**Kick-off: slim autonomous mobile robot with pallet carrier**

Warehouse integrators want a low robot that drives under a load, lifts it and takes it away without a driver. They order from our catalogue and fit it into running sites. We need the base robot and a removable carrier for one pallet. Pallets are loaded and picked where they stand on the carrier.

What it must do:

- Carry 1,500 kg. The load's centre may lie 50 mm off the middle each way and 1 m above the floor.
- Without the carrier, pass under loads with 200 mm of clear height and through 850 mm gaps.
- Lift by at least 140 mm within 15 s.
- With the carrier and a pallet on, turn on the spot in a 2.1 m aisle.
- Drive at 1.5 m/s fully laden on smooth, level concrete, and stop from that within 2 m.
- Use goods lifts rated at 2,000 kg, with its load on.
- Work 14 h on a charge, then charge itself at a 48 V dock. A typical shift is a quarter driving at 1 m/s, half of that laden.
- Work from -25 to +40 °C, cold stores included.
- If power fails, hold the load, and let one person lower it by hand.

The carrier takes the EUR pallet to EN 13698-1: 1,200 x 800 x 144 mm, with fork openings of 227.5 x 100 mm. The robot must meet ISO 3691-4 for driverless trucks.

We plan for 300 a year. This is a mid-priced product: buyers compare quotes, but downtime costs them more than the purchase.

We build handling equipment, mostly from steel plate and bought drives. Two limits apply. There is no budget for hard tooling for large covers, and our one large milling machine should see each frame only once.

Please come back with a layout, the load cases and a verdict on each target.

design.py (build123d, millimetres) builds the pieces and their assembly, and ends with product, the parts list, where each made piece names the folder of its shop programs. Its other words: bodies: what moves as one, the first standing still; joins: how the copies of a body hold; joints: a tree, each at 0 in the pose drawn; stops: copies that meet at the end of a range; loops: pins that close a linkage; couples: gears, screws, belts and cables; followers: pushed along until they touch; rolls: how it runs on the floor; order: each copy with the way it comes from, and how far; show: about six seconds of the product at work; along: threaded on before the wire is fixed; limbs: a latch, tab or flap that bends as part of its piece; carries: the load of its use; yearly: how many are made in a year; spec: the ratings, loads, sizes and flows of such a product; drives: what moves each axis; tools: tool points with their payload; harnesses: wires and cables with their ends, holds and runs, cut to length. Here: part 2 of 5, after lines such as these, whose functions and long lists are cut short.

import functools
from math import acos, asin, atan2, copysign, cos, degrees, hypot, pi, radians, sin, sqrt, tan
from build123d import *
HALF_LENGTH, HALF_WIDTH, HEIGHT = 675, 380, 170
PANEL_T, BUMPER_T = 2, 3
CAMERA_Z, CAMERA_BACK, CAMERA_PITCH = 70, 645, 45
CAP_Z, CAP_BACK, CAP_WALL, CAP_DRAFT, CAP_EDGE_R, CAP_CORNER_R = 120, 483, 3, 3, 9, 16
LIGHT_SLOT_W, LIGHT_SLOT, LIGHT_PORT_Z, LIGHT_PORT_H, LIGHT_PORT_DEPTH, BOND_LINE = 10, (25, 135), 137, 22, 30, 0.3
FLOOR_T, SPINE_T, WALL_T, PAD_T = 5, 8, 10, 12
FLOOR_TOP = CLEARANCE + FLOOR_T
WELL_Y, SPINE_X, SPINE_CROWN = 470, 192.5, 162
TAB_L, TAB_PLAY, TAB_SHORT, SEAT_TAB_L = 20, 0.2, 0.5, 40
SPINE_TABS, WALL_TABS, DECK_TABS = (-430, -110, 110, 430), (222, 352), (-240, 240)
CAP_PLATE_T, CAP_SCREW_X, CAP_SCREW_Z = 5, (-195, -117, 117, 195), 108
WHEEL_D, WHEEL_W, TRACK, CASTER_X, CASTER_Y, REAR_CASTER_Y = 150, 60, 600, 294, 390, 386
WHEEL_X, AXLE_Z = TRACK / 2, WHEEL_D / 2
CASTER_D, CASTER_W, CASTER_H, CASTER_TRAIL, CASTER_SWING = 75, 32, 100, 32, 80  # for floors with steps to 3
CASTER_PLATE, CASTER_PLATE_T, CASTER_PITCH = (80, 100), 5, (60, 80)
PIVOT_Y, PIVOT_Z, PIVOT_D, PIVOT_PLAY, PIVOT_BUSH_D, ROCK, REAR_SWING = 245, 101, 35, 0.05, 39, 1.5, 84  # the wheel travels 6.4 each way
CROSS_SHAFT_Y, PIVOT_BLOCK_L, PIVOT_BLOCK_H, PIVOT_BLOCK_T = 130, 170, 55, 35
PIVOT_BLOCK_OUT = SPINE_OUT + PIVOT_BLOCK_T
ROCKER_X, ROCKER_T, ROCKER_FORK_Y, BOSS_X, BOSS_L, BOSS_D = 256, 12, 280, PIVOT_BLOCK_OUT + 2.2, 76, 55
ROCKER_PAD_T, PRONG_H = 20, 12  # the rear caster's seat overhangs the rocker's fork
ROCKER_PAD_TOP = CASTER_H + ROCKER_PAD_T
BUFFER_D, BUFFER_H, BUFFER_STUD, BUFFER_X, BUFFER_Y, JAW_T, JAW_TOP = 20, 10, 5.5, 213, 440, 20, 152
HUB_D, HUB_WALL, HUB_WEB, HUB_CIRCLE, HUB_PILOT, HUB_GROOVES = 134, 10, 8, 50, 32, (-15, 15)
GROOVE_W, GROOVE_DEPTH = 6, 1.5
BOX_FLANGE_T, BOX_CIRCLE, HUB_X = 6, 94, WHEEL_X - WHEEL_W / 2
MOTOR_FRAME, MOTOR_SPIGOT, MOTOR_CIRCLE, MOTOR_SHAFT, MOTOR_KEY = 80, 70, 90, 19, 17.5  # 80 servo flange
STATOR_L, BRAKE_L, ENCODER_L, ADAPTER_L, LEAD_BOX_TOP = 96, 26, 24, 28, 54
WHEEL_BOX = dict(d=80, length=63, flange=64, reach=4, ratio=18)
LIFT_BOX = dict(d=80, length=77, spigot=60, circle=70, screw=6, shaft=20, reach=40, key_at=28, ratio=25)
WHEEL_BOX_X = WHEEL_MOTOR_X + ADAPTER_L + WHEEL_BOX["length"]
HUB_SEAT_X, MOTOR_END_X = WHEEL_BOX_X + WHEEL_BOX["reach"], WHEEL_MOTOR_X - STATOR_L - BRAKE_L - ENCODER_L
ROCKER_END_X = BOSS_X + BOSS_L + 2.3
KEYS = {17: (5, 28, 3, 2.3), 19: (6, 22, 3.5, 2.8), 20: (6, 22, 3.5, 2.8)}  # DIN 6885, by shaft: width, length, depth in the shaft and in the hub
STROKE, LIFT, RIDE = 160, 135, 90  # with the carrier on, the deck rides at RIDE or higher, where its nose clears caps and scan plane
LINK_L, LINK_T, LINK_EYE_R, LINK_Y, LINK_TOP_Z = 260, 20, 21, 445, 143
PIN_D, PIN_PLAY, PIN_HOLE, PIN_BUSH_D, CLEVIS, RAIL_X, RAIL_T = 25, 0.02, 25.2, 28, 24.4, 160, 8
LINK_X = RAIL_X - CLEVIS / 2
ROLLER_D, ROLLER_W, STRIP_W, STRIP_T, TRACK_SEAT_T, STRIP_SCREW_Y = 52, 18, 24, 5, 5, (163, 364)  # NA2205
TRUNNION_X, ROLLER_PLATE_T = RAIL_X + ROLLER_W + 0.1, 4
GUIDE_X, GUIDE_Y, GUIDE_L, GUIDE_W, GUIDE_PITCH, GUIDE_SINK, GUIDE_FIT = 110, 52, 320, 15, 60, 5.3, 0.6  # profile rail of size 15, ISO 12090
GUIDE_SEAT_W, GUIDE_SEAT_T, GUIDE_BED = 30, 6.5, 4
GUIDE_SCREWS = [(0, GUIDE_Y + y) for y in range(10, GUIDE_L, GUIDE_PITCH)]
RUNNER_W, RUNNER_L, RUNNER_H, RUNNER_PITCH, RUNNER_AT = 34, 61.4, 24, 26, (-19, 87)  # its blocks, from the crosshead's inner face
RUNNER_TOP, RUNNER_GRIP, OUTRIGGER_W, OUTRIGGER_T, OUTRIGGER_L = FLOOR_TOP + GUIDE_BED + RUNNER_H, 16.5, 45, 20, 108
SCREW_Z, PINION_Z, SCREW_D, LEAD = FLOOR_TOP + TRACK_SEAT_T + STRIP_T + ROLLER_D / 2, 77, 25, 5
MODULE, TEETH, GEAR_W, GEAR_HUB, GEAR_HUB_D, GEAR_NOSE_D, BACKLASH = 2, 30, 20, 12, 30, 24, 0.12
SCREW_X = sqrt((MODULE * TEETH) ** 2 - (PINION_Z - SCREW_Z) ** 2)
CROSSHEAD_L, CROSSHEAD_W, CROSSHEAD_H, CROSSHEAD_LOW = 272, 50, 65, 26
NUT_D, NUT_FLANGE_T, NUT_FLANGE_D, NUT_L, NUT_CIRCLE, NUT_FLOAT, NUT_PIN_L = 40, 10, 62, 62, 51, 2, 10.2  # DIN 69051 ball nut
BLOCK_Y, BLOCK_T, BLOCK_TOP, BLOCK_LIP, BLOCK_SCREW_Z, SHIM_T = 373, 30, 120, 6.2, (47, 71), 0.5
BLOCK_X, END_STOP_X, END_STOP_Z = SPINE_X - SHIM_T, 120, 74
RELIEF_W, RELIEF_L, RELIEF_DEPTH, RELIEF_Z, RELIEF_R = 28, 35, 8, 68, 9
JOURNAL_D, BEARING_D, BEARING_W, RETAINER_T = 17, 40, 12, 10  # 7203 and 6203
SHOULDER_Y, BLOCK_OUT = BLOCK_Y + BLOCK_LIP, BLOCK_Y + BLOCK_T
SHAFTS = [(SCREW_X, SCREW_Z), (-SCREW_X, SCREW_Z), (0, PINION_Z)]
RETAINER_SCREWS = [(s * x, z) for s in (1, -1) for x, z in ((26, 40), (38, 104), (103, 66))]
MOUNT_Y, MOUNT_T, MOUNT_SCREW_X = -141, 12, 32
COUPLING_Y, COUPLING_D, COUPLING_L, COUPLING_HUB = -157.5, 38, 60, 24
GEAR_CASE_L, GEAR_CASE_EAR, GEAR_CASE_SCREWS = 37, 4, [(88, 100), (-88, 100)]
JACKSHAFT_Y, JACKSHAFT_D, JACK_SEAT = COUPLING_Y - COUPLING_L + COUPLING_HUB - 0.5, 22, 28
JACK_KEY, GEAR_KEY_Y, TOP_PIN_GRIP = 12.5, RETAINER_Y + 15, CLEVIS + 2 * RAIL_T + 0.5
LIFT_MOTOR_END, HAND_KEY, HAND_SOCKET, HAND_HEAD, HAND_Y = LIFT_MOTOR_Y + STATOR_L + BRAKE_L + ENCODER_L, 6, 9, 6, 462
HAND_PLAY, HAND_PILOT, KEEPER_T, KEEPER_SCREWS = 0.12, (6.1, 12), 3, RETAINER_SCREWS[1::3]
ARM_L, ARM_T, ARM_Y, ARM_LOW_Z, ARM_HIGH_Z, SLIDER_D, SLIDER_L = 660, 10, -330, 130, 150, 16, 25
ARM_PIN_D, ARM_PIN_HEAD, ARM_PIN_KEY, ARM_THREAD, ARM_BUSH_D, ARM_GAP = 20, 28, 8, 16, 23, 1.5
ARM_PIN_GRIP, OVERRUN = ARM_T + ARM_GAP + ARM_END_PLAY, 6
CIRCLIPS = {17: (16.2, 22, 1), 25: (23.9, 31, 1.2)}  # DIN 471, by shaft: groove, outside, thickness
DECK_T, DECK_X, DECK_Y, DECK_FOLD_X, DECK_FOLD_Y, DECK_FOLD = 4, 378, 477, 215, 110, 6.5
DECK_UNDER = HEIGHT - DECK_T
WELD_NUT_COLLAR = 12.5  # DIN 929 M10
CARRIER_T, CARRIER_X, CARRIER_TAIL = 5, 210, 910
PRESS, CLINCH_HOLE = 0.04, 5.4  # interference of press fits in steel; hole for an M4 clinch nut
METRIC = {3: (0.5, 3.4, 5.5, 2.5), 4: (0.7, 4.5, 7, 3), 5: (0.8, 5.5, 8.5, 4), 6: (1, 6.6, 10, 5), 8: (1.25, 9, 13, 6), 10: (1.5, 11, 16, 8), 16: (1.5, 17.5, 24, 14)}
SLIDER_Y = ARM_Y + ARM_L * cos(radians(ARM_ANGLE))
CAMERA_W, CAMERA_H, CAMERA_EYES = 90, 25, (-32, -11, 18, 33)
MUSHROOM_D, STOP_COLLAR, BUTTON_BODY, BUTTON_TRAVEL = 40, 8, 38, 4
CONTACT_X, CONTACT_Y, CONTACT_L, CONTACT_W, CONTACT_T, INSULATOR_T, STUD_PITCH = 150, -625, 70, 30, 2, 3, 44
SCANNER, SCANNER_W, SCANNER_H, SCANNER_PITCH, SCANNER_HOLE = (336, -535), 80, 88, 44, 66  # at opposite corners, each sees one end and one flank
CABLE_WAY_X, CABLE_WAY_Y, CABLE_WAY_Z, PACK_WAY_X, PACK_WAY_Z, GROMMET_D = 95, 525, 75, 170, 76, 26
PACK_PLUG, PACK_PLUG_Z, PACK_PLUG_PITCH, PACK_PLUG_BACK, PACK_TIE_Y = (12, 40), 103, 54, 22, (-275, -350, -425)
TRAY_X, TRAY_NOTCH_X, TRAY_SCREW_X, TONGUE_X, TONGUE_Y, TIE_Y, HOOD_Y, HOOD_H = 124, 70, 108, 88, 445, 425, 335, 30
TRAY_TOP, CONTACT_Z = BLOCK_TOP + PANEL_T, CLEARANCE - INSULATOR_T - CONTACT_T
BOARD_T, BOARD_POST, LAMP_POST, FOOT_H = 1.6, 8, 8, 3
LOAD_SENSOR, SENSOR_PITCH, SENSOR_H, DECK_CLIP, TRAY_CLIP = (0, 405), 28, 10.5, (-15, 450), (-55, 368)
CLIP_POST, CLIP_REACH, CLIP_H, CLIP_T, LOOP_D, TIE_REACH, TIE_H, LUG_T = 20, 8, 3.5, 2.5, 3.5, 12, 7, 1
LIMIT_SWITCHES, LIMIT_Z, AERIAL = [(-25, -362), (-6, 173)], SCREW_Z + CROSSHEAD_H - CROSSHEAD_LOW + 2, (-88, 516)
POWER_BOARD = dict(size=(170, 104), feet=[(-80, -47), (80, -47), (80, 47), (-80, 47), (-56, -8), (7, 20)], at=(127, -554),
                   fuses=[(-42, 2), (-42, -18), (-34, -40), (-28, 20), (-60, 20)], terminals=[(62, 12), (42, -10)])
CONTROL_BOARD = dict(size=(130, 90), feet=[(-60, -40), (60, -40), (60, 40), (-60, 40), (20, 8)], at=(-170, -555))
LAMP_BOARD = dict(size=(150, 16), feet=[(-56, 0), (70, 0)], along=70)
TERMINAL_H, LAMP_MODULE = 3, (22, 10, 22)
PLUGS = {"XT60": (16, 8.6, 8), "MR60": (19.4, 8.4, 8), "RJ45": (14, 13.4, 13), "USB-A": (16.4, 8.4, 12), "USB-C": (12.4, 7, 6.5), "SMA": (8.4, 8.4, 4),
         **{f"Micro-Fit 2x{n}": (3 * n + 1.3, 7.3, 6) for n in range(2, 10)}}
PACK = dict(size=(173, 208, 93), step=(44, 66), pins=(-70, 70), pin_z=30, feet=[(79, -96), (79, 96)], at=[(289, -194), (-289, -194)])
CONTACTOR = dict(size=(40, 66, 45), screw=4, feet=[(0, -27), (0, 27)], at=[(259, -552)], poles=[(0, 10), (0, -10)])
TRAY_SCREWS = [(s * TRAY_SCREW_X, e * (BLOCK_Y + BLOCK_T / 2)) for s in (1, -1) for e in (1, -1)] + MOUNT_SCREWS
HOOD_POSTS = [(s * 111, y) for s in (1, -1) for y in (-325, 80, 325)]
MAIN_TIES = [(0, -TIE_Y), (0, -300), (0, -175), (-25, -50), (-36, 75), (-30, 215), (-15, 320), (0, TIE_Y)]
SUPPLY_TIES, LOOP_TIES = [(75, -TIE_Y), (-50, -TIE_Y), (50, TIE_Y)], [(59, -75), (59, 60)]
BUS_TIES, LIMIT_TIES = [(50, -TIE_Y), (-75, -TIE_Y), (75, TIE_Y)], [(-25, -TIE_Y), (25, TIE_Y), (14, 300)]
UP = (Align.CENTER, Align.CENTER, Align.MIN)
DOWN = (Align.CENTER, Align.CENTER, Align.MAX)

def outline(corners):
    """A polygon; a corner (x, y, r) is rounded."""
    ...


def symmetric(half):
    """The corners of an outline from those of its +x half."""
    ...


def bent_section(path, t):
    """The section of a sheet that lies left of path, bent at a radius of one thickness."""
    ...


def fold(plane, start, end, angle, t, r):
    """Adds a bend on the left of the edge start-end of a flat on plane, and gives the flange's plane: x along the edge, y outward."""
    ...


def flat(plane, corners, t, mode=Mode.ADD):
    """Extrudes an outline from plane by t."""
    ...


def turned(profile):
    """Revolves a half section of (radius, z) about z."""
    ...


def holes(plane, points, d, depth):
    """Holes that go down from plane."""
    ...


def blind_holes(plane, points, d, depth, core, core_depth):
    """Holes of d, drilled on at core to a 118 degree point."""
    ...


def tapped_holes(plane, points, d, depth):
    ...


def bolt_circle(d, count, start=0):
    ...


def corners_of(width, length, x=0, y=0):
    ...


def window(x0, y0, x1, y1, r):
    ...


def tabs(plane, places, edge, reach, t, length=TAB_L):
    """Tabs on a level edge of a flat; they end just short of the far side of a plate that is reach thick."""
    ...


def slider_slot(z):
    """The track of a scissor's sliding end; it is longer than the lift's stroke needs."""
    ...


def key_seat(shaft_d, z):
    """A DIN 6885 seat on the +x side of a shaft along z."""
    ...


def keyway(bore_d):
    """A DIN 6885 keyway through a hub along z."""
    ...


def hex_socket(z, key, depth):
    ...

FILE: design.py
# Running gear

def make_rocker_arm():
    with BuildPart() as part:
        r, tail, slot_top = 54, REAR_CASTER_Y - CASTER_PLATE[1] / 2 - 2, ROCKER_PAD_TOP + TAB_PLAY
        with BuildSketch(Plane.YZ):
            add(outline([(0, AXLE_Z - r), (25, AXLE_Z - r, 40), (80, 48, 60), (261, 52, 60), (tail, 84, 5), (tail, CASTER_H), (ROCKER_FORK_Y, CASTER_H), (ROCKER_FORK_Y, slot_top),
                         (tail, slot_top), (tail, ROCKER_PAD_TOP + PRONG_H, 5), (PIVOT_Y + 15, 137.5, 200), (30, AXLE_Z + r), (0, AXLE_Z + r)]))
            with Locations((0, AXLE_Z)):
                Circle(r)
                Circle(WHEEL_BOX["d"] / 2, mode=Mode.SUBTRACT)
            with Locations((PIVOT_Y, PIVOT_Z)):
                Circle(BOSS_D / 2 + 0.1, mode=Mode.SUBTRACT)
        extrude(amount=ROCKER_T / 2, both=True)
        holes(Plane.YZ.offset(ROCKER_T / 2), [(y, AXLE_Z + z) for y, z in bolt_circle(BOX_CIRCLE, 4)], 6, ROCKER_T)
    return part.part


def make_rocker_pad():
    """About the caster's swivel axis; a wing reaches inboard and carries the buffers."""
    with BuildPart() as part:
        top, side, front = Plane.XY.offset(ROCKER_PAD_T / 2), CASTER_PLATE[0] / 2, ROCKER_FORK_Y - REAR_CASTER_Y
        x, y, r = BUFFER_X - CASTER_X, BUFFER_Y - REAR_CASTER_Y, BUFFER_D / 2
        flat(top, [(-58, front, 3), (0, front, 10), (side, -65, 10), (side, y + r, 3), (x - r, y + r, 3), (x - r, y - 15, 10), (-58, -20, 20)], -ROCKER_PAD_T)
        holes(top, corners_of(*CASTER_PITCH), 9, ROCKER_PAD_T)
        holes(top, [(x, y)], 6, ROCKER_PAD_T)
    return part.part


def make_ring(bore, outside, length, edge=0.5):
    """A plain sleeve with its four edges broken."""
    with BuildPart() as part:
        r, big = bore / 2, outside / 2
        turned([(r + edge, 0), (big - edge, 0), (big, edge), (big, length - edge), (big - edge, length), (r + edge, length), (r, length - edge), (r, edge)])
    return part.part


def make_rocker_boss():
    with BuildPart() as part:
        add(make_ring(PIVOT_BUSH_D - 0.5, BOSS_D, BOSS_L, 1))
        Hole(PIVOT_BUSH_D / 2)
    return part.part


def make_pivot_block():
    """Hands the stub axle's bending moment to the cross shaft, which passes ahead of the rear crosshead. It lies on the spine with z = 0; +x is up."""
    with BuildPart() as part:
        Box(PIVOT_BLOCK_H, PIVOT_BLOCK_L, PIVOT_BLOCK_T, align=UP)
        for y in ((PIVOT_Y - CROSS_SHAFT_Y) / 2, (CROSS_SHAFT_Y - PIVOT_Y) / 2):
            holes(Plane.XY.offset(PIVOT_BLOCK_T), [(0, y)], PIVOT_D, PIVOT_BLOCK_T)
            holes(Plane.YZ.offset(PIVOT_BLOCK_H / 2), [(y, PIVOT_BLOCK_T / 2)], 8, PIVOT_BLOCK_H / 2)
    return part.part


def make_rocker_washer():
    return make_ring(11, 48, 5)


def make_rocker_shaft():
    with BuildPart() as part:
        r, end = (PIVOT_D - PIVOT_PLAY) / 2, PIVOT_BLOCK_OUT + 1
        turned([(0, -end), (r - 1, -end), (r, 1 - end), (r, end - 1), (r - 1, end), (0, end)])
    return part.part


def make_stub_axle():
    with BuildPart() as part:
        r, end = (PIVOT_D - PIVOT_PLAY) / 2, ROCKER_END_X - SPINE_X
        turned([(0, -3), (20, -3), (20, 0), (r, 0), (r, end - 1), (r - 1, end), (0, end)])
        tapped_holes(Plane.XY.offset(end), [(0, 0)], 10, 24)
    return part.part


def make_buffer():
    """Polyurethane on a steel disc with an M6 stud."""
    with BuildPart() as part:
        turned([(0, -BUFFER_STUD), (3, -BUFFER_STUD), (3, 0), (BUFFER_D / 2, 0), (BUFFER_D / 2, BUFFER_H), (0, BUFFER_H)])
    return part.part


def tyre_seat():
    """The half section of the hub's rim, whose grooves key the tyre."""
    rim, floor = HUB_D / 2, HUB_D / 2 - GROOVE_DEPTH
    grooves = [(r, z + e * GROOVE_W / 2) for z in HUB_GROOVES for r, e in ((rim, -1), (floor, -1), (floor, 1), (rim, 1))]
    return [(rim, -WHEEL_W / 2), *grooves, (rim, WHEEL_W / 2)]


def make_wheel_hub():
    """A cup over the gearbox, about the middle of the tread; the rim is knurled."""
    with BuildPart() as part:
        inside, half, seat, pilot = HUB_D / 2 - HUB_WALL, WHEEL_W / 2, HUB_SEAT_X - WHEEL_X, HUB_PILOT / 2
        turned([*tyre_seat(), (inside, half), (inside - 3, seat + HUB_WEB), (pilot, seat + HUB_WEB), (pilot, seat + 0.5), (pilot + 0.5, seat),
                (inside - 4, seat), (inside, seat - 4), (inside, -half)])
        holes(Plane.XY.offset(seat + HUB_WEB), bolt_circle(HUB_CIRCLE, 8), 6.6, HUB_WEB)
    return part.part


def make_tyre():
    """Polyurethane, moulded onto the hub and slightly crowned."""
    with BuildPart() as part:
        r, half = WHEEL_D / 2, WHEEL_W / 2
        turned([(r - 0.5, -half, 3), (r, 0), (r - 0.5, half, 3), *reversed(tyre_seat())])
    return part.part


# Lift

def make_push_link():
    with BuildPart() as part:
        with BuildSketch():
            SlotCenterPoint((LINK_L / 2, 0), (LINK_L, 0), 2 * LINK_EYE_R)
            with Locations((0, 0), (LINK_L, 0)):
                Circle(PIN_BUSH_D / 2, mode=Mode.SUBTRACT)
        extrude(amount=LINK_T / 2, both=True)
    return part.part


def make_roller_plate():
    """The outer thrust face of a track roller."""
    return make_bearing_ring(6.6, 40, ROLLER_PLATE_T)


def make_top_pin():
    with BuildPart() as part:
        r, head, floor = (PIN_D - PIN_PLAY) / 2, PIN_D / 2 + 3, CIRCLIPS[PIN_D][0] / 2
        near, far, end = TOP_PIN_GRIP, TOP_PIN_GRIP + CIRCLIPS[PIN_D][2] + 0.1, TOP_PIN_GRIP + 5
        turned([(0, -3), (head, -3), (head, 0), (r, 0), (r, near), (floor, near), (floor, far), (r, far), (r, end - 1), (r - 1, end), (0, end)])
    return part.part


def make_scissor_pin():
    """A shoulder bolt with a hexagon through it; its M16 x 1.5 is locked in one arm, and its shoulder ends on z = 0."""
    with BuildPart() as part:
        r, head, crest = (ARM_PIN_D - 0.02) / 2, ARM_PIN_HEAD / 2, ARM_THREAD / 2
        turned([(0, -ARM_PIN_GRIP - 4), (head, -ARM_PIN_GRIP - 4), (head, -ARM_PIN_GRIP), (r, -ARM_PIN_GRIP), (r, 0), (6.9, 0), (6.9, 2.4),
                (crest, 2.4), (crest, ARM_T - 1), (crest - 1, ARM_T), (0, ARM_T)])
        hex_socket(ARM_T, ARM_PIN_KEY, ARM_T + ARM_PIN_GRIP + 4)
    return part.part


def deck_rib(middle):
    """A rib whose lower edge runs through the corners in middle. Gives its outer face."""
    end, eye, face = LINK_Y + LINK_EYE_R, LINK_TOP_Z - LINK_EYE_R - 1, Plane.YZ.offset(RAIL_T)
    flat(Plane.YZ, symmetric([*middle, (280, eye, 30), (end, eye, 18), (end, DECK_UNDER)]), RAIL_T)
    tabs(Plane.YZ, DECK_TABS, DECK_UNDER, DECK_T, RAIL_T)
    holes(face, symmetric([(LINK_Y, LINK_TOP_Z)]), PIN_HOLE, RAIL_T)
    return face


def make_deck_rail():
    """The outer rib: it carries the scissor, and is notched for the head of the centre pin."""
    with BuildPart() as part:
        face = deck_rib([(16, 157, 12), (30, 132, 12), (245, 132, 30)])
        holes(face, [(ARM_Y, ARM_HIGH_Z)], ARM_BUSH_D, RAIL_T)
        extrude(face * slider_slot(ARM_HIGH_Z), -RAIL_T, mode=Mode.SUBTRACT)
    return part.part


def make_inner_rail():
    """The inner rib, with a gate at each end through which the scissor's pin and slider are driven."""
    with BuildPart() as part:
        face = deck_rib([(245, 126, 30)])
        for e in (1, -1):
            flat(face, window(e * (SLIDER_Y - 14), ARM_HIGH_Z - 15, e * (16 - ARM_Y), HEIGHT + 10, 8), -RAIL_T, Mode.SUBTRACT)
    return part.part


def make_scissor_arm(centre_bore):
    """Deepest at the centre pin, where braking and an off-centre load bend it most."""
    with BuildPart() as part:
        eye, tip, top = 14, 11, Plane.XY.offset(ARM_T / 2)
        flat(top, [(-eye, -eye, eye - 1), (ARM_L / 2, -16, 300), (ARM_L + tip, -tip, tip - 1), (ARM_L + tip, tip, tip - 1), (ARM_L / 2, 22, 300), (-eye, eye, eye - 1)], -ARM_T)
        for x, d in ((0, ARM_THREAD), (ARM_L / 2, centre_bore), (ARM_L, 8)):
            holes(top, [(x, 0)], d, ARM_T)
    return part.part


def make_inner_arm():
    return make_scissor_arm(ARM_BUSH_D)


def make_outer_arm():
    return make_scissor_arm(ARM_THREAD)


def make_wear_strip(t=STRIP_T):
    with BuildPart() as part:
        top = Plane.XY.offset(t)
        flat(top, window(-STRIP_W / 2, STRIP_SCREW_Y[0] - 12, STRIP_W / 2, STRIP_SCREW_Y[1] + 8, 2), -t)
        holes(top, [(0, y) for y in STRIP_SCREW_Y], 5.5, t)
    return part.part


def make_track_seat(t=TRACK_SEAT_T):
    """Lies under a wear strip. All track and rail seats are milled in one set-up of the welded frame."""
    return make_wear_strip(t)


def make_rail_seat():
    """Rails and blocks are aligned in their grooves; then the flanks are filled with epoxy shim compound, and take the side load both ways."""
    with BuildPart() as part:
        top, middle = Plane.XY.offset(GUIDE_SEAT_T), GUIDE_Y + GUIDE_L / 2
        flat(top, corners_of(GUIDE_SEAT_W, GUIDE_L, 0, middle), -GUIDE_SEAT_T)
        flat(top, corners_of(GUIDE_W + GUIDE_FIT, GUIDE_L, 0, middle), GUIDE_BED - GUIDE_SEAT_T, Mode.SUBTRACT)
        holes(top, GUIDE_SCREWS, 4, GUIDE_SEAT_T)
    return part.part


def nut_screws():
    return bolt_circle(NUT_CIRCLE, 4, 45)


def make_crosshead():
    """Its inner face lies on z = 0, the screws' plane on y = 0. Each trunnion carries a link and a track roller."""
    with BuildPart() as part:
        top, face, seat = CROSSHEAD_H - CROSSHEAD_LOW, Plane.XY, RUNNER_TOP - SCREW_Z
        flat(face, symmetric([(CROSSHEAD_L / 2, -CROSSHEAD_LOW), (CROSSHEAD_L / 2, top)]), -CROSSHEAD_W)
        holes(face, symmetric([(SCREW_X, 0)]), NUT_D + NUT_FLOAT, CROSSHEAD_W)  # the nuts float in these bores, and only push
        holes(face, [(0, PINION_Z - SCREW_Z)], NUT_D + NUT_FLOAT, CROSSHEAD_W)  # the way for jackshaft, coupling and hand drive
        tapped_holes(face, symmetric([(SCREW_X + x, y) for x, y in nut_screws()]), 4, 7)
        for side in (1, -1):
            end = Plane((side * TRUNNION_X, 0, -CROSSHEAD_W / 2), z_dir=(side, 0, 0))
            with Locations(end):
                Cylinder((PIN_D - PIN_PLAY) / 2, TRUNNION_X - CROSSHEAD_L / 2, align=DOWN)
            chamfer(part.faces().sort_by_distance(end.origin)[0].edges(), 0.5)
            tapped_holes(end, [(0, 0)], 6, 15)
            flat(face, corners_of(RUNNER_W + GUIDE_FIT, CROSSHEAD_H, side * GUIDE_X, seat - CROSSHEAD_H / 2), -CROSSHEAD_W, Mode.SUBTRACT)
            above = Plane((side * GUIDE_X, top, RUNNER_AT[0]), (1, 0, 0), (0, 1, 0))
            holes(above, corners_of(RUNNER_PITCH, RUNNER_PITCH), 4.5, top - seat)
            holes(above, corners_of(RUNNER_PITCH, RUNNER_PITCH), 8, top - seat - RUNNER_GRIP)
    return part.part


def make_outrigger():
    """Welded to the crosshead's inner face, it carries the second guide block, so that the rails take the yaw of an off-centre load."""
    with BuildPart() as part:
        flat(Plane.XY, corners_of(OUTRIGGER_W, OUTRIGGER_T, 0, RUNNER_GRIP - OUTRIGGER_T / 2), OUTRIGGER_L)
        flat(Plane.XY, corners_of(RUNNER_W + GUIDE_FIT, OUTRIGGER_T, 0, -OUTRIGGER_T / 2), OUTRIGGER_L, Mode.SUBTRACT)
        holes(Plane((0, RUNNER_GRIP, RUNNER_AT[1]), (1, 0, 0), (0, 1, 0)), corners_of(RUNNER_PITCH, RUNNER_PITCH), 4.5, RUNNER_GRIP)
    return part.part


def make_hand_rod():
    """Joins the lift motor's rear shaft end to the hand spindle."""
    with BuildPart() as part:
        with BuildSketch():
            RegularPolygon(HAND_KEY / 2, 6, major_radius=False)
        extrude(amount=round(SHOULDER_Y - HAND_HEAD - LIFT_MOTOR_END + 2 * HAND_SOCKET - 1))
    return part.part


def make_hand_spindle():
    """Takes a 6 mm hexagon key, ISO 2936, from the rear bay. It winds the lift without power, slipping the brake, which never lets go of the load."""
    with BuildPart() as part:
        r, floor, clip, end = JOURNAL_D / 2, CIRCLIPS[JOURNAL_D][0] / 2, 2 * BEARING_W, round(HAND_Y - SHOULDER_Y)
        turned([(0, -HAND_HEAD), (11, -HAND_HEAD), (11, 0), (r, 0), (r, clip), (floor, clip), (floor, clip + 1.1), (r, clip + 1.1), (r, end - 1), (r - 1, end), (0, end)])
        for face in (Plane.XY.offset(end), Plane(FLIP).offset(HAND_HEAD)):
            blind_holes(face, [(0, 0)], *HAND_PILOT, *HAND_PILOT)
            with BuildSketch(face):
                RegularPolygon((HAND_KEY + HAND_PLAY) / 2, 6, major_radius=False)
            extrude(amount=-HAND_SOCKET, mode=Mode.SUBTRACT)
    return part.part


def make_spindle_keeper():
    """Holds the hand spindle's bearings in the rear block."""
    with BuildPart() as part:
        top, (x, z) = Plane.XY.offset(KEEPER_T), KEEPER_SCREWS[0]
        flat(top, symmetric([(18, PINION_Z - 25, 8), (x + 18, z + 9, 8)]), -KEEPER_T)
        holes(top, [(0, PINION_Z)], BEARING_D - 6, KEEPER_T)
        holes(top, KEEPER_SCREWS, 6.6, KEEPER_T)
    return part.part


def link_relief(side):
    """Keeps the bearing block clear of a push link while the crosshead squeezes the buffers."""
    return window(side * LINK_X - RELIEF_W / 2, RELIEF_Z, side * LINK_X + RELIEF_W / 2, RELIEF_Z + RELIEF_L, RELIEF_R)


def make_bearing_block():
    """Its outer face lies on z = 0; y is the height above the floor."""
    with BuildPart() as part:
        flat(Plane.XY, symmetric([(BLOCK_X, FLOOR_TOP + 6), (BLOCK_X, 90), (TRAY_X, 90, 12), (TRAY_X, BLOCK_TOP)]) + symmetric([(6 - BLOCK_X, FLOOR_TOP)]), -BLOCK_T)
        holes(Plane.XY, SHAFTS, BEARING_D - 6, BLOCK_T)
        with Locations(*SHAFTS):
            CounterSinkHole(BEARING_D / 2, BEARING_D / 2 + 0.5, BLOCK_T - BLOCK_LIP, 90)
        tapped_holes(Plane.XY, RETAINER_SCREWS, 6, 17)
        for side in (1, -1):
            flat(Plane.XY.offset(-BLOCK_T), link_relief(side), RELIEF_DEPTH, Mode.SUBTRACT)
            tapped_holes(Plane((side * END_STOP_X, END_STOP_Z, -BLOCK_T), z_dir=(0, 0, -1)), [(0, 0)], 6, 8)
            for z in BLOCK_SCREW_Z:
                tapped_holes(Plane((side * BLOCK_X, z, -BLOCK_T / 2), z_dir=(side, 0, 0)), [(0, 0)], 10, 21)
            tapped_holes(Plane((side * TRAY_SCREW_X, BLOCK_TOP, -BLOCK_T / 2), z_dir=(0, 1, 0)), [(0, 0)], 5, 12)
    return part.part


def make_block_shim():
    """Picked from 0.2 to 0.8 thick, to suit the welded frame."""
    with BuildPart() as part:
        low, high = BLOCK_SCREW_Z
        flat(Plane.YZ, window(-14, low - 10, 14, high + 28, 2), SHIM_T)
        holes(Plane.YZ.offset(SHIM_T), [(0, low), (0, high)], 10.5, SHIM_T)
    return part.part


def make_gear_guard():
    """A shut case that is packed with grease; its rim lies on the retainer."""
    with BuildPart() as part:
        inside, wall = MODULE * (TEETH / 2 + 1) + 1.5, 2
        with BuildSketch():
            with Locations(*SHAFTS):
                Circle(inside + wall)
        extrude(amount=GEAR_CASE_L)
        chamfer(part.faces().sort_by(Axis.Z)[-1].edges(), 2)
        with BuildSketch():
            for shaft, screw in zip(SHAFTS, GEAR_CASE_SCREWS):
                SlotCenterPoint((Vector(shaft) + Vector(screw)) / 2, screw, 14)
        extrude(amount=GEAR_CASE_EAR)
        holes(Plane.XY.offset(GEAR_CASE_L - wall), SHAFTS, 2 * inside, GEAR_CASE_L)
        holes(Plane.XY.offset(GEAR_CASE_EAR), GEAR_CASE_SCREWS, 4.5, GEAR_CASE_EAR)
    return part.part


def make_bearing_retainer():
    with BuildPart() as part:
        top = Plane.XY.offset(RETAINER_T)
        flat(top, symmetric([(114, FLOOR_TOP + 0.5, 20), (114, 114, 20)]), -RETAINER_T)
        holes(top, SHAFTS, BEARING_D - 6, RETAINER_T)
        holes(top, RETAINER_SCREWS, 6.6, RETAINER_T)
        holes(top, GEAR_CASE_SCREWS, 4, RETAINER_T)
    return part.part


def gear_hub():
    """The half section of a gear's hub, coned down to the bearing's inner ring."""
    return [(GEAR_NOSE_D / 2, -GEAR_HUB), (GEAR_HUB_D / 2, 2 - GEAR_HUB), (GEAR_HUB_D / 2, -1), (GEAR_HUB_D / 2 + 1, 0)]


def make_lift_gear():
    """Involute spur gear, 20 degrees; a tooth stands over the keyway."""
    pitch_r = MODULE * TEETH / 2
    base_r, tip_r, root_r = pitch_r * cos(radians(20)), pitch_r + MODULE, pitch_r - 1.25 * MODULE

    def flank(r, side):
        roll = acos(min(base_r / r, 1))
        a = (pi * MODULE / 2 - BACKLASH) / (2 * pitch_r) + tan(radians(20)) - radians(20) - tan(roll) + roll
        return r * cos(a), side * r * sin(a)

    with BuildPart() as part:
        with BuildSketch(mode=Mode.PRIVATE) as tooth:
            with BuildLine():
                feet = {side: (root_r * cos(radians(5.4)), side * root_r * sin(radians(5.4))) for side in (1, -1)}
                for side in (1, -1):
                    Spline([flank(base_r + 0.3 + (tip_r - base_r - 0.3) * k / 5, side) for k in range(6)])
                    RadiusArc(feet[side], flank(base_r + 0.3, side), -side * 1.1)
                RadiusArc(flank(tip_r, 1), flank(tip_r, -1), tip_r)
                Line(feet[1], feet[-1])
            make_face()
        with BuildSketch():
            Circle(root_r + 0.02)
            with PolarLocations(0, TEETH):
                add(tooth.sketch)
        extrude(amount=GEAR_W)
        turned([(0, -GEAR_HUB), *gear_hub(), (0, 0)])
        holes(Plane.XY.offset(GEAR_W), [(0, 0)], JOURNAL_D, GEAR_W + GEAR_HUB)
        keyway(JOURNAL_D)
    return part.part


def gear_end(shoulder):
    """The half section of a shaft's end from its shoulder: journal, relief and M16 x 1.5."""
    r, seat = JOURNAL_D / 2, shoulder + 2 * BEARING_W + GEAR_HUB + GEAR_W
    return [(r, shoulder), (r, seat - 2.5), (r - 0.5, seat - 2), (6.8, seat - 2), (6.8, seat + 1), (8, seat + 1), (8, seat + 10), (7, seat + 11), (0, seat + 11)]


def make_jackshaft():
    with BuildPart() as part:
        r, shoulder = (LIFT_BOX["shaft"] - 0.02) / 2, SHOULDER_Y + JACKSHAFT_Y
        turned([(0, 0), (r - 1, 0), (r, 1), (r, JACK_SEAT), (JACKSHAFT_D / 2, JACK_SEAT), (JACKSHAFT_D / 2, shoulder), *gear_end(shoulder)])
        key_seat(LIFT_BOX["shaft"], JACK_KEY)
        key_seat(JOURNAL_D, GEAR_KEY_Y + JACKSHAFT_Y)
    return part.part


def make_coupling():
    with BuildPart() as part:
        r, bore, far = COUPLING_D / 2, LIFT_BOX["shaft"] / 2, COUPLING_L - COUPLING_HUB
        turned([(bore, 0), (r, 0, 1), (r, COUPLING_HUB), (bore, COUPLING_HUB)])
        turned([(bore, far), (r, far), (r, COUPLING_L, 1), (bore, COUPLING_L)])
        keyway(LIFT_BOX["shaft"])
        turned([(0, COUPLING_HUB), (r - 0.5, COUPLING_HUB), (r - 0.5, far), (0, far)])
        for z in (COUPLING_HUB / 2, COUPLING_L - COUPLING_HUB / 2):
            holes(Plane((-r, 0, z), z_dir=(-1, 0, 0)), [(0, 0)], 5, r)
    return part.part


def make_motor_mount():
    """About the gearbox's axis; y is up."""
    with BuildPart() as part:
        foot, top = FLOOR_TOP - PINION_Z, BLOCK_TOP - PINION_Z
        flat(Plane.XY, symmetric([(43, foot), (43, top)]), -MOUNT_T)
        CounterSinkHole(LIFT_BOX["spigot"] / 2, LIFT_BOX["spigot"] / 2 + 0.5, MOUNT_T, 90)
        holes(Plane.XY, bolt_circle(LIFT_BOX["circle"], 4, 45), 6.6, MOUNT_T)
        tapped_holes(Plane((0, foot, -MOUNT_T / 2), (1, 0, 0), (0, -1, 0)), symmetric([(MOUNT_SCREW_X, 0)]), 6, 13)
        tapped_holes(Plane((0, top, -MOUNT_T / 2), (1, 0, 0), (0, 1, 0)), symmetric([(MOUNT_SCREW_X, 0)]), 5, 12)
    return part.part


# Standard parts

@functools.cache
def make_cap_screw(d, length):
    """ISO 4762."""
    with BuildPart() as part:
        r, head, edge = d / 2, METRIC[d][2] / 2, d / 10
        turned([(0, -length), (r - edge, -length), (r, edge - length), (r, 0), (head, 0), (head, d - edge), (head - edge, d), (0, d)])
        hex_socket(d, METRIC[d][3], 0.55 * d)
    return part.part


@functools.cache
def make_button_screw(d, length):
    """ISO 7380."""
    head, key = {3: (5.7, 2), 4: (7.6, 2.5), 5: (9.5, 3), 6: (10.5, 4)}[d]
    with BuildPart() as part:
        r, height = d / 2, 0.55 * d
        with BuildSketch(Plane.XZ):
            with BuildLine():
                Polyline((0.2 * head + 0.3, height), (0, height), (0, -length), (0.8 * r, -length), (r, 0.2 * r - length), (r, 0), (head / 2, 0), (head / 2, 0.15 * height))
                RadiusArc((head / 2, 0.15 * height), (0.2 * head + 0.3, height), -0.55 * head)
            make_face()
        revolve(axis=Axis.Z)
        hex_socket(height, key, 0.6 * height)
    return part.part


def make_clinch_stud(d, length):
    with BuildPart() as part:
        turned([(0, 0), (d / 2, 0), (d / 2, length - 0.6), (d / 2 - 0.6, length), (0, length)])
    return part.part


def make_tapping_screw():
    with BuildPart() as part:
        turned([(0, -13), (0.35, -13), (1.75, -10.2), (1.75, 0), (3.3, 0), (3.3, 2.9, 1.2), (0, 2.9)])
    return part.part


def make_set_screw(d, length):
    """ISO 4026."""
    with BuildPart() as part:
        turned([(0, -length), (d / 2 - 0.6, -length), (d / 2, 0.6 - length), (d / 2, 0), (0, 0)])
        hex_socket(0, d / 2, 0.39 * length)
    return part.part


def make_shoulder_screw(d, shoulder):
    """Head and shoulder to ISO 7379, with a short thread of one diameter."""
    shank, head, height, key = {4: (5, 9, 4, 2.5), 8: (10, 16, 7, 5)}[d]
    with BuildPart() as part:
        r = shank / 2 - 0.01
        turned([(0, -shoulder - d), (d / 2, -shoulder - d), (d / 2, -shoulder), (r, -shoulder), (r, 0), (head / 2, 0), (head / 2, height, 0.6), (0, height)])
        hex_socket(height, key, d / 2)
    return part.part


def make_clinch_nut():
    """M4."""
    with BuildPart() as part:
        turned([(2, -0.9), (CLINCH_HOLE / 2, -0.9), (CLINCH_HOLE / 2, 0), (3.95, 0), (3.95, 2), (2, 2)])
    return part.part

def make_nut(d, across, height, collar=0):
    with BuildPart() as part:
        with BuildSketch():
            RegularPolygon(across / 2, 6, major_radius=False)
        extrude(amount=height)
        if collar:
            turned([(0, height), (0.47 * across, height), (0.4 * across, height + collar), (0, height + collar)])
        Hole(d / 2)
    return part.part


def make_weld_nut():
    """DIN 929 M10, with its centring collar."""
    with BuildPart() as part:
        add(make_nut(10, 17, 8))
        turned([(5, -1.15), (WELD_NUT_COLLAR / 2 - 0.05, -1.15), (WELD_NUT_COLLAR / 2 - 0.05, 0), (5, 0)])
    return part.part


def make_dowel(d, length):
    with BuildPart() as part:
        turned([(0, 0), (d / 2 - 1, 0), (d / 2, 1), (d / 2, length - 1), (d / 2 - 1, length), (0, length)])
    return part.part


def make_key(shaft_d):
    """DIN 6885 A, lying along z on x = 0."""
    width, length = KEYS[shaft_d][:2]
    with BuildPart() as part:
        with BuildSketch(Plane((0, 0, 0), (0, 0, 1), (1, 0, 0))):
            SlotOverall(length, width)
        extrude(amount=width)
    return part.part


def make_circlip(shaft_d):
    groove_d, outside, t = CIRCLIPS[shaft_d]
    with BuildPart() as part:
        with BuildSketch():
            Circle(outside / 2)
            Circle(groove_d / 2, mode=Mode.SUBTRACT)
            Rectangle(outside, 4, align=(Align.MIN, Align.CENTER), mode=Mode.SUBTRACT)
        extrude(amount=t)
    return part.part


def make_flanged_bush(bore, outside, flange, length, flange_t):
    """ISO 3547; the flange lies on z = 0."""
    with BuildPart() as part:
        r = bore / 2 + 0.02
        turned([(r, flange_t - length), (outside / 2, flange_t - length), (outside / 2, 0), (flange / 2, 0), (flange / 2, flange_t), (r, flange_t)])
    return part.part


def make_bearing_ring(bore, outside, width):
    with BuildPart() as part:
        turned([(bore / 2, 0), (outside / 2, 0), (outside / 2, width), (bore / 2, width)])
    return part.part


def make_spacer_post(d, across, height, stud):
    """A hexagon standoff with a stud below and a thread above."""
    with BuildPart() as part:
        with BuildSketch():
            RegularPolygon(across / 2, 6, major_radius=False)
        extrude(amount=height)
        Cylinder(d / 2, stud, align=DOWN)
        holes(Plane.XY.offset(height), [(0, 0)], d, min(height - 1, 12))
    return part.part


# Bought units

def make_motor_stator():
    """Flange on z = 0, +x up."""
    with BuildPart() as part:
        with BuildSketch():
            RectangleRounded(MOTOR_FRAME, MOTOR_FRAME, 6)
        extrude(amount=-STATOR_L)
        holes(Plane.XY.offset(-8), corners_of(MOTOR_FRAME - 4, MOTOR_FRAME - 4), 32, STATOR_L)
        Cylinder(MOTOR_SPIGOT / 2 - 0.02, 3, align=UP)
        holes(Plane.XY, bolt_circle(MOTOR_CIRCLE, 4, 45), 6.6, 8)
        holes(Plane.XY.offset(-14), [(0, 0)], 45, STATOR_L - 14)
        holes(Plane.XY.offset(3), [(0, 0)], MOTOR_SHAFT + 0.1, 17)
    return part.part


def make_motor_rotor():
    with BuildPart() as part:
        end, r = -STATOR_L - BRAKE_L - ENCODER_L, MOTOR_SHAFT / 2
        turned([(0, end), (6, end), (6, 8 - STATOR_L), (22, 8 - STATOR_L), (22, -18), (r, -18), (r, 31), (0, 31)])
        key_seat(MOTOR_SHAFT, MOTOR_KEY)
        hex_socket(end + HAND_SOCKET, HAND_KEY + HAND_PLAY, HAND_SOCKET)
    return part.part


def make_motor_brake():
    with BuildPart() as part:
        with BuildSketch(Plane.XY.offset(-STATOR_L)):
            Circle(MOTOR_FRAME / 2 - 1)
            Circle(6.05, mode=Mode.SUBTRACT)
        extrude(amount=-BRAKE_L)
    return part.part


def make_motor_encoder():
    with BuildPart() as part:
        face = Plane.XY.offset(-STATOR_L - BRAKE_L)
        with BuildSketch(face):
            Circle(36)
            add(outline(window(20, -14, LEAD_BOX_TOP, 14, 3)))
        extrude(amount=-ENCODER_L)
        holes(face, [(0, 0)], 12.1, ENCODER_L)
    return part.part


def gearbox_case(box, bore):
    """Output face on z = 0, motor adapter below."""
    Cylinder(box["d"] / 2 - 0.02, box["length"], align=DOWN)
    back = Plane((0, 0, -box["length"] - ADAPTER_L), (1, 0, 0), (0, 0, -1))
    flat(back, window(-MOTOR_FRAME / 2, -MOTOR_FRAME / 2, MOTOR_FRAME / 2, MOTOR_FRAME / 2, 8), -ADAPTER_L)
    holes(back, [(0, 0)], MOTOR_SPIGOT, 3.5)
    holes(back, [(0, 0)], 36, box["length"] + ADAPTER_L - 20)
    holes(back, bolt_circle(MOTOR_CIRCLE, 4, 45), 6, 15)
    holes(Plane.XY.offset(3), [(0, 0)], bore + 0.1, 23)


def make_lift_gearbox():
    with BuildPart() as part:
        Cylinder(LIFT_BOX["spigot"] / 2 - 0.02, 3, align=UP)
        gearbox_case(LIFT_BOX, LIFT_BOX["shaft"])
        holes(Plane.XY, bolt_circle(LIFT_BOX["circle"], 4, 45), LIFT_BOX["screw"], 12)
    return part.part


def make_wheel_gearbox():
    with BuildPart() as part:
        flange = Plane.XY.offset(ROCKER_X - WHEEL_BOX_X)
        with Locations(flange):
            Cylinder(53, BOX_FLANGE_T, align=DOWN)
        gearbox_case(WHEEL_BOX, HUB_PILOT)
        holes(Plane.XY, [(0, 0)], WHEEL_BOX["flange"] + 0.1, 10.1)
        holes(flange, bolt_circle(BOX_CIRCLE, 4), 6.6, BOX_FLANGE_T)
    return part.part


def make_wheel_flange():
    """The wheel gearbox's output, which runs in the unit's own pair of tapered roller bearings."""
    with BuildPart() as part:
        r, flange, face = HUB_PILOT / 2 - 0.02, WHEEL_BOX["flange"] / 2, WHEEL_BOX["reach"]
        turned([(0, -40), (17.5, -40), (17.5, -20.2), (r, -20.2), (r, -10), (flange, -10), (flange, face), (r, face), (r, face + 4), (r - 1, face + 5), (0, face + 5)])
        holes(Plane.XY.offset(face), bolt_circle(HUB_CIRCLE, 8), 6, 11)
    return part.part


def make_gearbox_sun(box):
    with BuildPart() as part:
        z = -box["length"] - ADAPTER_L
        turned([(MOTOR_SHAFT / 2, z + 5), (16, z + 5), (16, z + 36), (6, z + 36), (6, -40.5), (0, -40.5), (0, z + 31), (MOTOR_SHAFT / 2, z + 31)])
        flat(Plane.XY.offset(z + 5), corners_of(2 * KEYS[MOTOR_SHAFT][3], 6, MOTOR_SHAFT / 2), 26, Mode.SUBTRACT)
    return part.part


def make_gearbox_carrier(box):
    with BuildPart() as part:
        r = box["shaft"] / 2 - 0.01
        turned([(0, -40), (17.5, -40), (17.5, -20.2), (r, -20.2), (r, box["reach"] - 0.5), (r - 0.5, box["reach"]), (0, box["reach"])])
        key_seat(box["shaft"], box["key_at"])
    return part.part


def make_ball_screw():
    """Right-hand toward +z, left-hand toward -z, ends machined by its maker."""
    with BuildPart() as part:
        r, journal, clip = SCREW_D / 2, JOURNAL_D / 2, -SHOULDER_Y - BEARING_W
        turned([(0, clip - 5), (journal, clip - 5), (journal, clip - 1.1), (8.1, clip - 1.1), (8.1, clip), (journal, clip), (journal, -SHOULDER_Y), (r, -SHOULDER_Y),
                (r, SHOULDER_Y), *gear_end(SHOULDER_Y)])
        key_seat(JOURNAL_D, GEAR_KEY_Y)
    return part.part


def make_ball_nut():
    with BuildPart() as part:
        with BuildSketch():
            Circle(NUT_FLANGE_D / 2)
            Rectangle(48, NUT_FLANGE_D, mode=Mode.INTERSECT)
        extrude(amount=NUT_FLANGE_T)
        Cylinder(NUT_D / 2 - 0.02, NUT_L - NUT_FLANGE_T, align=DOWN)
        Hole(SCREW_D / 2 + 0.03)
        holes(Plane.XY.offset(NUT_FLANGE_T), nut_screws(), 6.6, NUT_FLANGE_T)
        holes(Plane((0, NUT_FLANGE_D / 2, NUT_FLANGE_T / 2), z_dir=(0, 1, 0)), [(0, 0)], 6, 8)
    return part.part


def make_grease_nipple():
    """DIN 71412 C; its head points to +x, where the gun reaches it with the deck up."""
    with BuildPart() as part:
        Box(9, 9, 12, align=UP)
        Cylinder(3, 5.5, align=DOWN)
        with Locations(Plane((0, 0, 8), z_dir=(1, 0, 0))):
            Cylinder(3.25, 13, align=UP)
    return part.part


def rail_section(play=0):
    half = GUIDE_W / 2 + play
    return symmetric([(half, 0), (half, 7 + play), (half - 2, 9 + play), (half - 2, 11 - play), (half, 13 - play), (half, GUIDE_W + play)])


def make_guide_rail():
    with BuildPart() as part:
        flat(Plane.XZ.offset(-GUIDE_Y), rail_section(), -GUIDE_L)
        holes(Plane.XY.offset(GUIDE_W), GUIDE_SCREWS, 4.5, GUIDE_W)
        holes(Plane.XY.offset(GUIDE_W), GUIDE_SCREWS, 7.5, GUIDE_SINK)
    return part.part


def make_guide_block():
    """The rail's foot lies on z = 0."""
    with BuildPart() as part:
        end = Plane.XZ.offset(-RUNNER_L / 2)
        flat(end, symmetric([(RUNNER_W / 2, 4.3), (RUNNER_W / 2, RUNNER_H, 0.5)]), RUNNER_L)
        flat(end, rail_section(0.03), RUNNER_L, Mode.SUBTRACT)
        holes(Plane.XY.offset(RUNNER_H), corners_of(RUNNER_PITCH, RUNNER_PITCH), 4, 4.5)
    return part.part


def make_caster_plate():
    with BuildPart() as part:
        top = Plane.XY.offset(CASTER_H)
        with BuildSketch(top):
            RectangleRounded(*CASTER_PLATE, 8)
        extrude(amount=-CASTER_PLATE_T)
        turned([(0, 86), (32, 86), (32, CASTER_H), (0, CASTER_H)])
        holes(top, corners_of(*CASTER_PITCH), 9, CASTER_PLATE_T)
    return part.part


def make_caster_fork():
    with BuildPart() as part:
        turned([(0, 78), (34, 78), (34, 85.9), (0, 85.9)])
        flat(Plane.YZ.offset(-4), [(-32, 78), (-CASTER_TRAIL - 16, 24, 10), (-CASTER_TRAIL + 12, 24, 10), (30, 78)], 8)
        holes(Plane.YZ.offset(4), [(-CASTER_TRAIL, CASTER_D / 2)], 15.1, 8)
    return part.part


def make_caster_wheels():
    with BuildPart() as part:
        r, side = CASTER_D / 2, CASTER_W + 4.2
        wheel = [(7.5, 4.2), (r, 4.2, 3), (r, side, 3), (28, side), (26, side - 4), (12, side - 4), (12, side - 1), (0, side - 1)]
        turned([*wheel, *[(c[0], -c[1], *c[2:]) for c in reversed(wheel)]])
    return part.part


# Electrics

def tie_slots(plane, points, t, rotation=0):
    """Pairs of slots that leave a bridge for a cable tie."""
    with BuildSketch(plane) as slots:
        with Locations(*[Pos(*p) * Rot(0, 0, rotation) for p in points]):
            with GridLocations(t + 7, 0, 2, 1):
                SlotOverall(t + 6, t + 1, rotation=90)
    extrude(slots.sketch, -t, mode=Mode.SUBTRACT)


def make_tray():
    with BuildPart() as part:
        under, top = Plane.XY.offset(BLOCK_TOP), Plane.XY.offset(TRAY_TOP)
        end = [(TONGUE_X, -TONGUE_Y), (TONGUE_X, -BLOCK_OUT, 6), (TRAY_X, -BLOCK_OUT, 6)]
        motor_notch = [(TRAY_X, -165, 6), (TRAY_NOTCH_X, -165, 10), (TRAY_NOTCH_X, 52, 10), (TRAY_X, 52, 6)]
        flat(under, symmetric([*end, *motor_notch, *[(c[0], -c[1], *c[2:]) for c in reversed(end)]]), PANEL_T)
        for e in (1, -1):
            lip = fold(under, (-e * TONGUE_X, e * TONGUE_Y), (e * TONGUE_X, e * TONGUE_Y), -60, PANEL_T, PANEL_T)
            flat(lip, [(0, 0), (2 * TONGUE_X, 0), (2 * TONGUE_X, 14, 3), (0, 14, 3)], PANEL_T)
        flat(top, window(-20, 74, 36, 140, 5), -PANEL_T, Mode.SUBTRACT)
        holes(top, TRAY_SCREWS, 6, PANEL_T)
        holes(top, TRAY_NUTS, CLINCH_HOLE, PANEL_T)
        holes(top, LIMIT_SWITCHES, 12.5, PANEL_T)
        tie_slots(top, MAIN_TIES + SUPPLY_TIES + LOOP_TIES + BUS_TIES + LIMIT_TIES, PANEL_T)
    return part.part


def make_hood():
    with BuildPart() as part:
        top = TRAY_TOP + HOOD_H + PANEL_T
        extrude(Plane.XZ * bent_section(symmetric([(TRAY_X, TRAY_TOP + 1), (TRAY_X, top)]), PANEL_T), HOOD_Y, both=True)
        flat(Plane.YZ.offset(-TRAY_X), window(-52, 100, 52, TRAY_TOP + 10, 5), 2 * TRAY_X, Mode.SUBTRACT)  # room for the wheel motors
        holes(Plane.XY.offset(top), HOOD_POSTS, 5, PANEL_T)
    return part.part


def make_contact_strip(margin, t, hole):
    with BuildPart() as part:
        with BuildSketch():
            RectangleRounded(CONTACT_L + 2 * margin, CONTACT_W + 2 * margin, 4 + margin)
        extrude(amount=t)
        holes(Plane.XY.offset(t), symmetric([(STUD_PITCH / 2, 0)]), hole, t)
    return part.part


def make_charging_contact():
    return make_contact_strip(0, CONTACT_T, 5)


def make_contact_insulator():
    return make_contact_strip(6, INSULATOR_T, 5.5)


def make_board(board):
    with BuildPart() as part:
        with BuildSketch():
            RectangleRounded(*board["size"], 2)
        extrude(amount=BOARD_T)
        holes(Plane.XY.offset(BOARD_T), board["feet"], 3.4, BOARD_T)
    return part.part


def make_power_board():
    with BuildPart() as part:
        add(make_board(POWER_BOARD))
        holes(Plane.XY.offset(BOARD_T), POWER_BOARD["fuses"], 2.4, BOARD_T)  # pegs of the fuse holders
        with Locations(*POWER_BOARD["terminals"]), GridLocations(4.43, 4.43, 3, 3):  # pins of the stud terminals
            Hole(1.85 / 2)
    return part.part


def make_control_board():
    return make_board(CONTROL_BOARD)


def make_lamp_board():
    return make_board(LAMP_BOARD)


# Bought electrics

def socket_mouth(plane, plug):
    width, height, depth = PLUGS[plug]
    flat(plane, corners_of(width, height), -depth, Mode.SUBTRACT)
    flat(plane, corners_of(width - 4, 1.5), -depth)  # contacts


def make_case(unit, fins=0):
    """A boxed unit on a base plate, with its sockets in the two end faces."""
    width, length, height = unit["size"]
    with BuildPart() as part:
        with BuildSketch():
            RectangleRounded(width, length, 1)
        extrude(amount=height)
        if fins:
            with Locations((0, 0, height)), GridLocations(6, 0, fins, 1):
                Box(3, length, 4, align=DOWN, mode=Mode.SUBTRACT)
        for x, y in unit["feet"]:
            flat(Plane.XY.offset(FOOT_H), corners_of(10, 10, x, y), height, Mode.SUBTRACT)
        holes(Plane.XY.offset(FOOT_H), unit["feet"], METRIC[unit["screw"]][1] + 0.3, FOOT_H)
        for plug, x, end, z in unit["sockets"].values():
            socket_mouth(Plane((x, end * length / 2, z), (1, 0, 0), (0, end, 0)), plug)
    return part.part


def make_pack():
    """52 cells 21700, 13 in series. It slides in from the side, its two pins into the spine, which lead it onto its plug."""
    (width, length, height), (step, ledge) = PACK["size"], PACK["step"]
    with BuildPart() as part:
        flat(Plane.XZ.offset(-length / 2), [(-width / 2, 0, 5), (width / 2, 0), (width / 2, ledge, 2), (step, ledge), (step, height, 2), (-width / 2, height, 2)], length)
        with Locations(*[Plane((-width / 2, y, PACK["pin_z"]), z_dir=(-1, 0, 0)) for y in PACK["pins"]]):
            Cylinder(5, 9, align=UP)
        for x, y in PACK["feet"]:
            flat(Plane.XY.offset(FOOT_H), corners_of(16, 16, x, y), height, Mode.SUBTRACT)
        holes(Plane.XY.offset(FOOT_H), PACK["feet"], 5.8, FOOT_H)
        mouth = Plane((-width / 2, 0, PACK_PLUG_Z - FLOOR_TOP), (0, 0, 1), (-1, 0, 0))
        flat(mouth, corners_of(PACK_PLUG[0] + 0.4, PACK_PLUG[1] + 0.4), -10, Mode.SUBTRACT)  # contacts
        grip = [(width / 2, 20), (width / 2, 44), (width / 2 - 4, 44), (width / 2 - 4, 58), (width / 2 - 22, 58, 3), (width / 2 - 22, 20, 3)]
        flat(Plane.XZ.offset(-40), grip, 80, Mode.SUBTRACT)
    return part.part


def make_pack_plug():
    """Its flange lies on the spine at z = 0, and its floating nose reaches through it into the pack; +x is up."""
    with BuildPart() as part:
        Box(*PACK_PLUG, PACK["at"][0][0] - PACK["size"][0] / 2 - SPINE_X + 9, align=UP)
        chamfer(part.faces().sort_by(Axis.Z)[-1].edges(), 1.5)
        Box(*PACK_PLUG, PACK_PLUG_BACK, align=DOWN)
        Box(PACK_PLUG[0] + 4, PACK_PLUG_PITCH + 12, FOOT_H, align=DOWN)
        holes(Plane.XY, [(0, s * PACK_PLUG_PITCH / 2) for s in (1, -1)], 4.8, FOOT_H)
    return part.part


def make_grommet():
    with BuildPart() as part:
        r = GROMMET_D / 2
        turned([(r - 3, -3, 1), (r + 2, -3, 1), (r + 2, 0), (r, 0), (r, WALL_T), (r + 2, WALL_T), (r + 2, WALL_T + 3, 1), (r - 3, WALL_T + 3, 1)])
    return part.part


def make_board_terminal():
    with BuildPart() as part:
        Box(10, 10, TERMINAL_H, align=UP)
        Cylinder(2.5, TERMINAL_H + 8, align=UP)
    return part.part


def make_lamp_module():
    """It shines toward -y from y = 0."""
    with BuildPart() as part:
        Box(*LAMP_MODULE, align=(Align.CENTER, Align.MIN, Align.MIN))
        holes(Plane.XZ, [(0, LIGHT_PORT_Z - CAP_Z - CAP_PLATE_T)], 14, 2)
    return part.part


def make_contactor():
    width, length, height = CONTACTOR["size"]
    with BuildPart() as part:
        with BuildSketch():
            SlotOverall(length, width, rotation=90)
        extrude(amount=FOOT_H)
        Cylinder(width / 2, height, align=UP)
        with Locations(*[(x, y, height) for x, y in CONTACTOR["poles"]]):
            Cylinder(5, 2, align=UP)
            Cylinder(2.5, 11, align=UP)
        holes(Plane.XY.offset(FOOT_H), CONTACTOR["feet"], 4.8, FOOT_H)
    return part.part


def make_scanner():
    with BuildPart() as part:
        with BuildSketch():
            Circle(SCANNER_W / 2)
            add(outline([(0, 0), (0, SCANNER_W / 2), (-SCANNER_W / 2, SCANNER_W / 2, 4), (-SCANNER_W / 2, 0)]))
        extrude(amount=66)
        turned([(0, 66), (26, 66), (30, SCANNER_H - 3), (30, SCANNER_H, 2), (0, SCANNER_H)])
        holes(Plane.XY.offset(8), corners_of(SCANNER_PITCH, SCANNER_PITCH), 5, 8)
    return part.part


def make_camera():
    """Its back lies on z = 0."""
    with BuildPart() as part:
        with BuildSketch():
            RectangleRounded(CAMERA_W, CAMERA_H, 8)
        extrude(amount=CAMERA_H)
        with BuildSketch(Plane.XY.offset(CAMERA_H)):
            RectangleRounded(CAMERA_W - 8, CAMERA_H - 8, 5)
        extrude(amount=-1, mode=Mode.SUBTRACT)
        with Locations(*[(x, 0, CAMERA_H) for x in CAMERA_EYES]):
            Cylinder(4.5, 1, align=DOWN)
        holes(Plane.XY.offset(5), symmetric([(CAMERA_PITCH / 2, 0)]), 3, 5)
        socket_mouth(Plane((CAMERA_W / 2, 0, CAMERA_H / 2), (0, 0, 1), (1, 0, 0)), "USB-C")
    return part.part


def make_camera_window():
    with BuildPart() as part:
        with BuildSketch(Plane.XY.offset(CAMERA_H)):
            RectangleRounded(CAMERA_W - 8, CAMERA_H - 8, 5)
        extrude(amount=-1)
        holes(Plane.XY.offset(CAMERA_H), [(x, 0) for x in CAMERA_EYES], 9, 1)
    return part.part


def make_button_body(collar_d, collar_h):
    """The panel's outer face lies on z = 0."""
    with BuildPart() as part:
        turned([(0, -BUTTON_BODY), (10, -BUTTON_BODY), (10, -14), (11, -14), (11, 0), (collar_d / 2, 0), (collar_d / 2, collar_h, 1), (0, collar_h)])
        holes(Plane.XY.offset(collar_h), [(0, 0)], 14.1, 12 + BUTTON_TRAVEL + 1)
    return part.part


def make_button_head(d, height):
    """The top of the collar lies on z = 0."""
    with BuildPart() as part:
        turned([(0, -12), (7, -12), (7, BUTTON_TRAVEL), (d / 2, BUTTON_TRAVEL), (d / 2, BUTTON_TRAVEL + height, height / 2), (0, BUTTON_TRAVEL + height)])
    return part.part


def make_key_switch():
    with BuildPart() as part:
        turned([(0, -BUTTON_BODY), (10, -BUTTON_BODY), (10, -14), (11, -14), (11, 0), (14, 0), (14, 3, 1), (9, 3), (9, 9, 1), (0, 9)])
        flat(Plane.XY.offset(9), corners_of(9, 2), -14, Mode.SUBTRACT)
    return part.part


def make_limit_switch():
    with BuildPart() as part:
        Cylinder(6, 32, align=UP)
        with Locations((0, 0, 32)):
            Box(14, 14, 10, align=UP)
    return part.part


def make_load_sensor():
    with BuildPart() as part:
        Box(40, 18, SENSOR_H, align=DOWN)
        Cylinder(6, DECK_T + CARRIER_T, align=UP)
        holes(Plane.XY, symmetric([(SENSOR_PITCH / 2, 0)]), 3.4, SENSOR_H)
    return part.part


def make_aerial():
    with BuildPart() as part:
        turned([(0, -FLOOR_T), (2.5, -FLOOR_T), (2.5, 0), (10, 0), (10, 20), (5, 26), (4, 114, 3), (0, 114)])
    return part.part


def make_tie_mount():
    """Its screw stands at the origin, its saddle along +x."""
    with BuildPart() as part:
        flat(Plane.XZ.offset(-5), [(-5, 0), (TIE_REACH + 5, 0), (TIE_REACH + 5, TIE_H, 1), (TIE_REACH - 5, TIE_H, 1), (TIE_REACH - 5, FOOT_H), (-5, FOOT_H)], 10)
        flat(Plane.XZ.offset(-5), corners_of(5.5, 2.5, TIE_REACH, TIE_H / 2), 10, Mode.SUBTRACT)
        Hole(2.25)
    return part.part


def make_cable_clip():
    """Its screw stands at the origin; the cable runs along x."""
    with BuildPart() as part:
        with BuildSketch(Plane.YZ):
            add(outline([(-5, 0), (CLIP_REACH, 0), (CLIP_REACH, CLIP_T), (-5, CLIP_T)]))
            with Locations((CLIP_REACH, CLIP_H)):
                Circle(CLIP_H)
                Circle(LOOP_D / 2, mode=Mode.SUBTRACT)
        extrude(amount=5, both=True)
        Hole(2.25)
    return part.part


# Places

def along(point, way):
    """A place whose z points along way; x is up where way is level."""
    return Location(Plane(point, (1, 0, 0) if way[2] else (0, 0, 1), way))


def both_sides(x, y, z, inward=False):
    return [along((s * x, y, z), (-s if inward else s, 0, 0)) for s in SIDES]


def pattern(places, points, z=0, flipped=False):
    """Points of each place's xy plane, z above it."""
    return [place * Pos(x, y, z) * (FLIP if flipped else HOME) for place in places for x, y in points]


def stacked(places, *heights):
    return [place * Pos(0, 0, z) for place in places for z in heights]


def keyed(places, shaft_d, z):
    return [place * Pos(shaft_d / 2 - KEYS[shaft_d][2], 0, z) for place in places]


def feet_of(unit, places):
    return pattern(places, unit["feet"])


def plan(places):
    return [(place.position.X, place.position.Y) for place in places]


def gear_phase(x):
    return (2 * degrees(atan2(-x, SCREW_Z - PINION_Z)) + 180 - 180 / TEETH) % (360 / TEETH)


SIDES, HOME, FLIP = (1, -1), Location(), Rot(180, 0, 0)
ENDS, RAISED = [HOME, Rot(0, 0, 180)], Pos(0, 0, LIFT)
CASTERS = [Pos(s * CASTER_X, y, 0) for y in (-CASTER_Y, REAR_CASTER_Y) for s in SIDES]
CASTER_SEATS = [at * Pos(0, 0, CASTER_H + (PAD_T if k < 2 else ROCKER_PAD_T) / 2) * Rot(0, 180 * k, 0) for k, at in enumerate(CASTERS)]
CASTER_BOLTS = pattern(CASTERS, corners_of(*CASTER_PITCH))
AXLES, PIVOTS = both_sides(0, 0, AXLE_Z), both_sides(0, PIVOT_Y, PIVOT_Z)
ROCKER_BUFFERS = [Pos(s * BUFFER_X, BUFFER_Y, CASTER_H) * face for s in SIDES for face in (Pos(0, 0, ROCKER_PAD_T), FLIP)]
WHEEL_BOXES = stacked(AXLES, WHEEL_BOX_X)
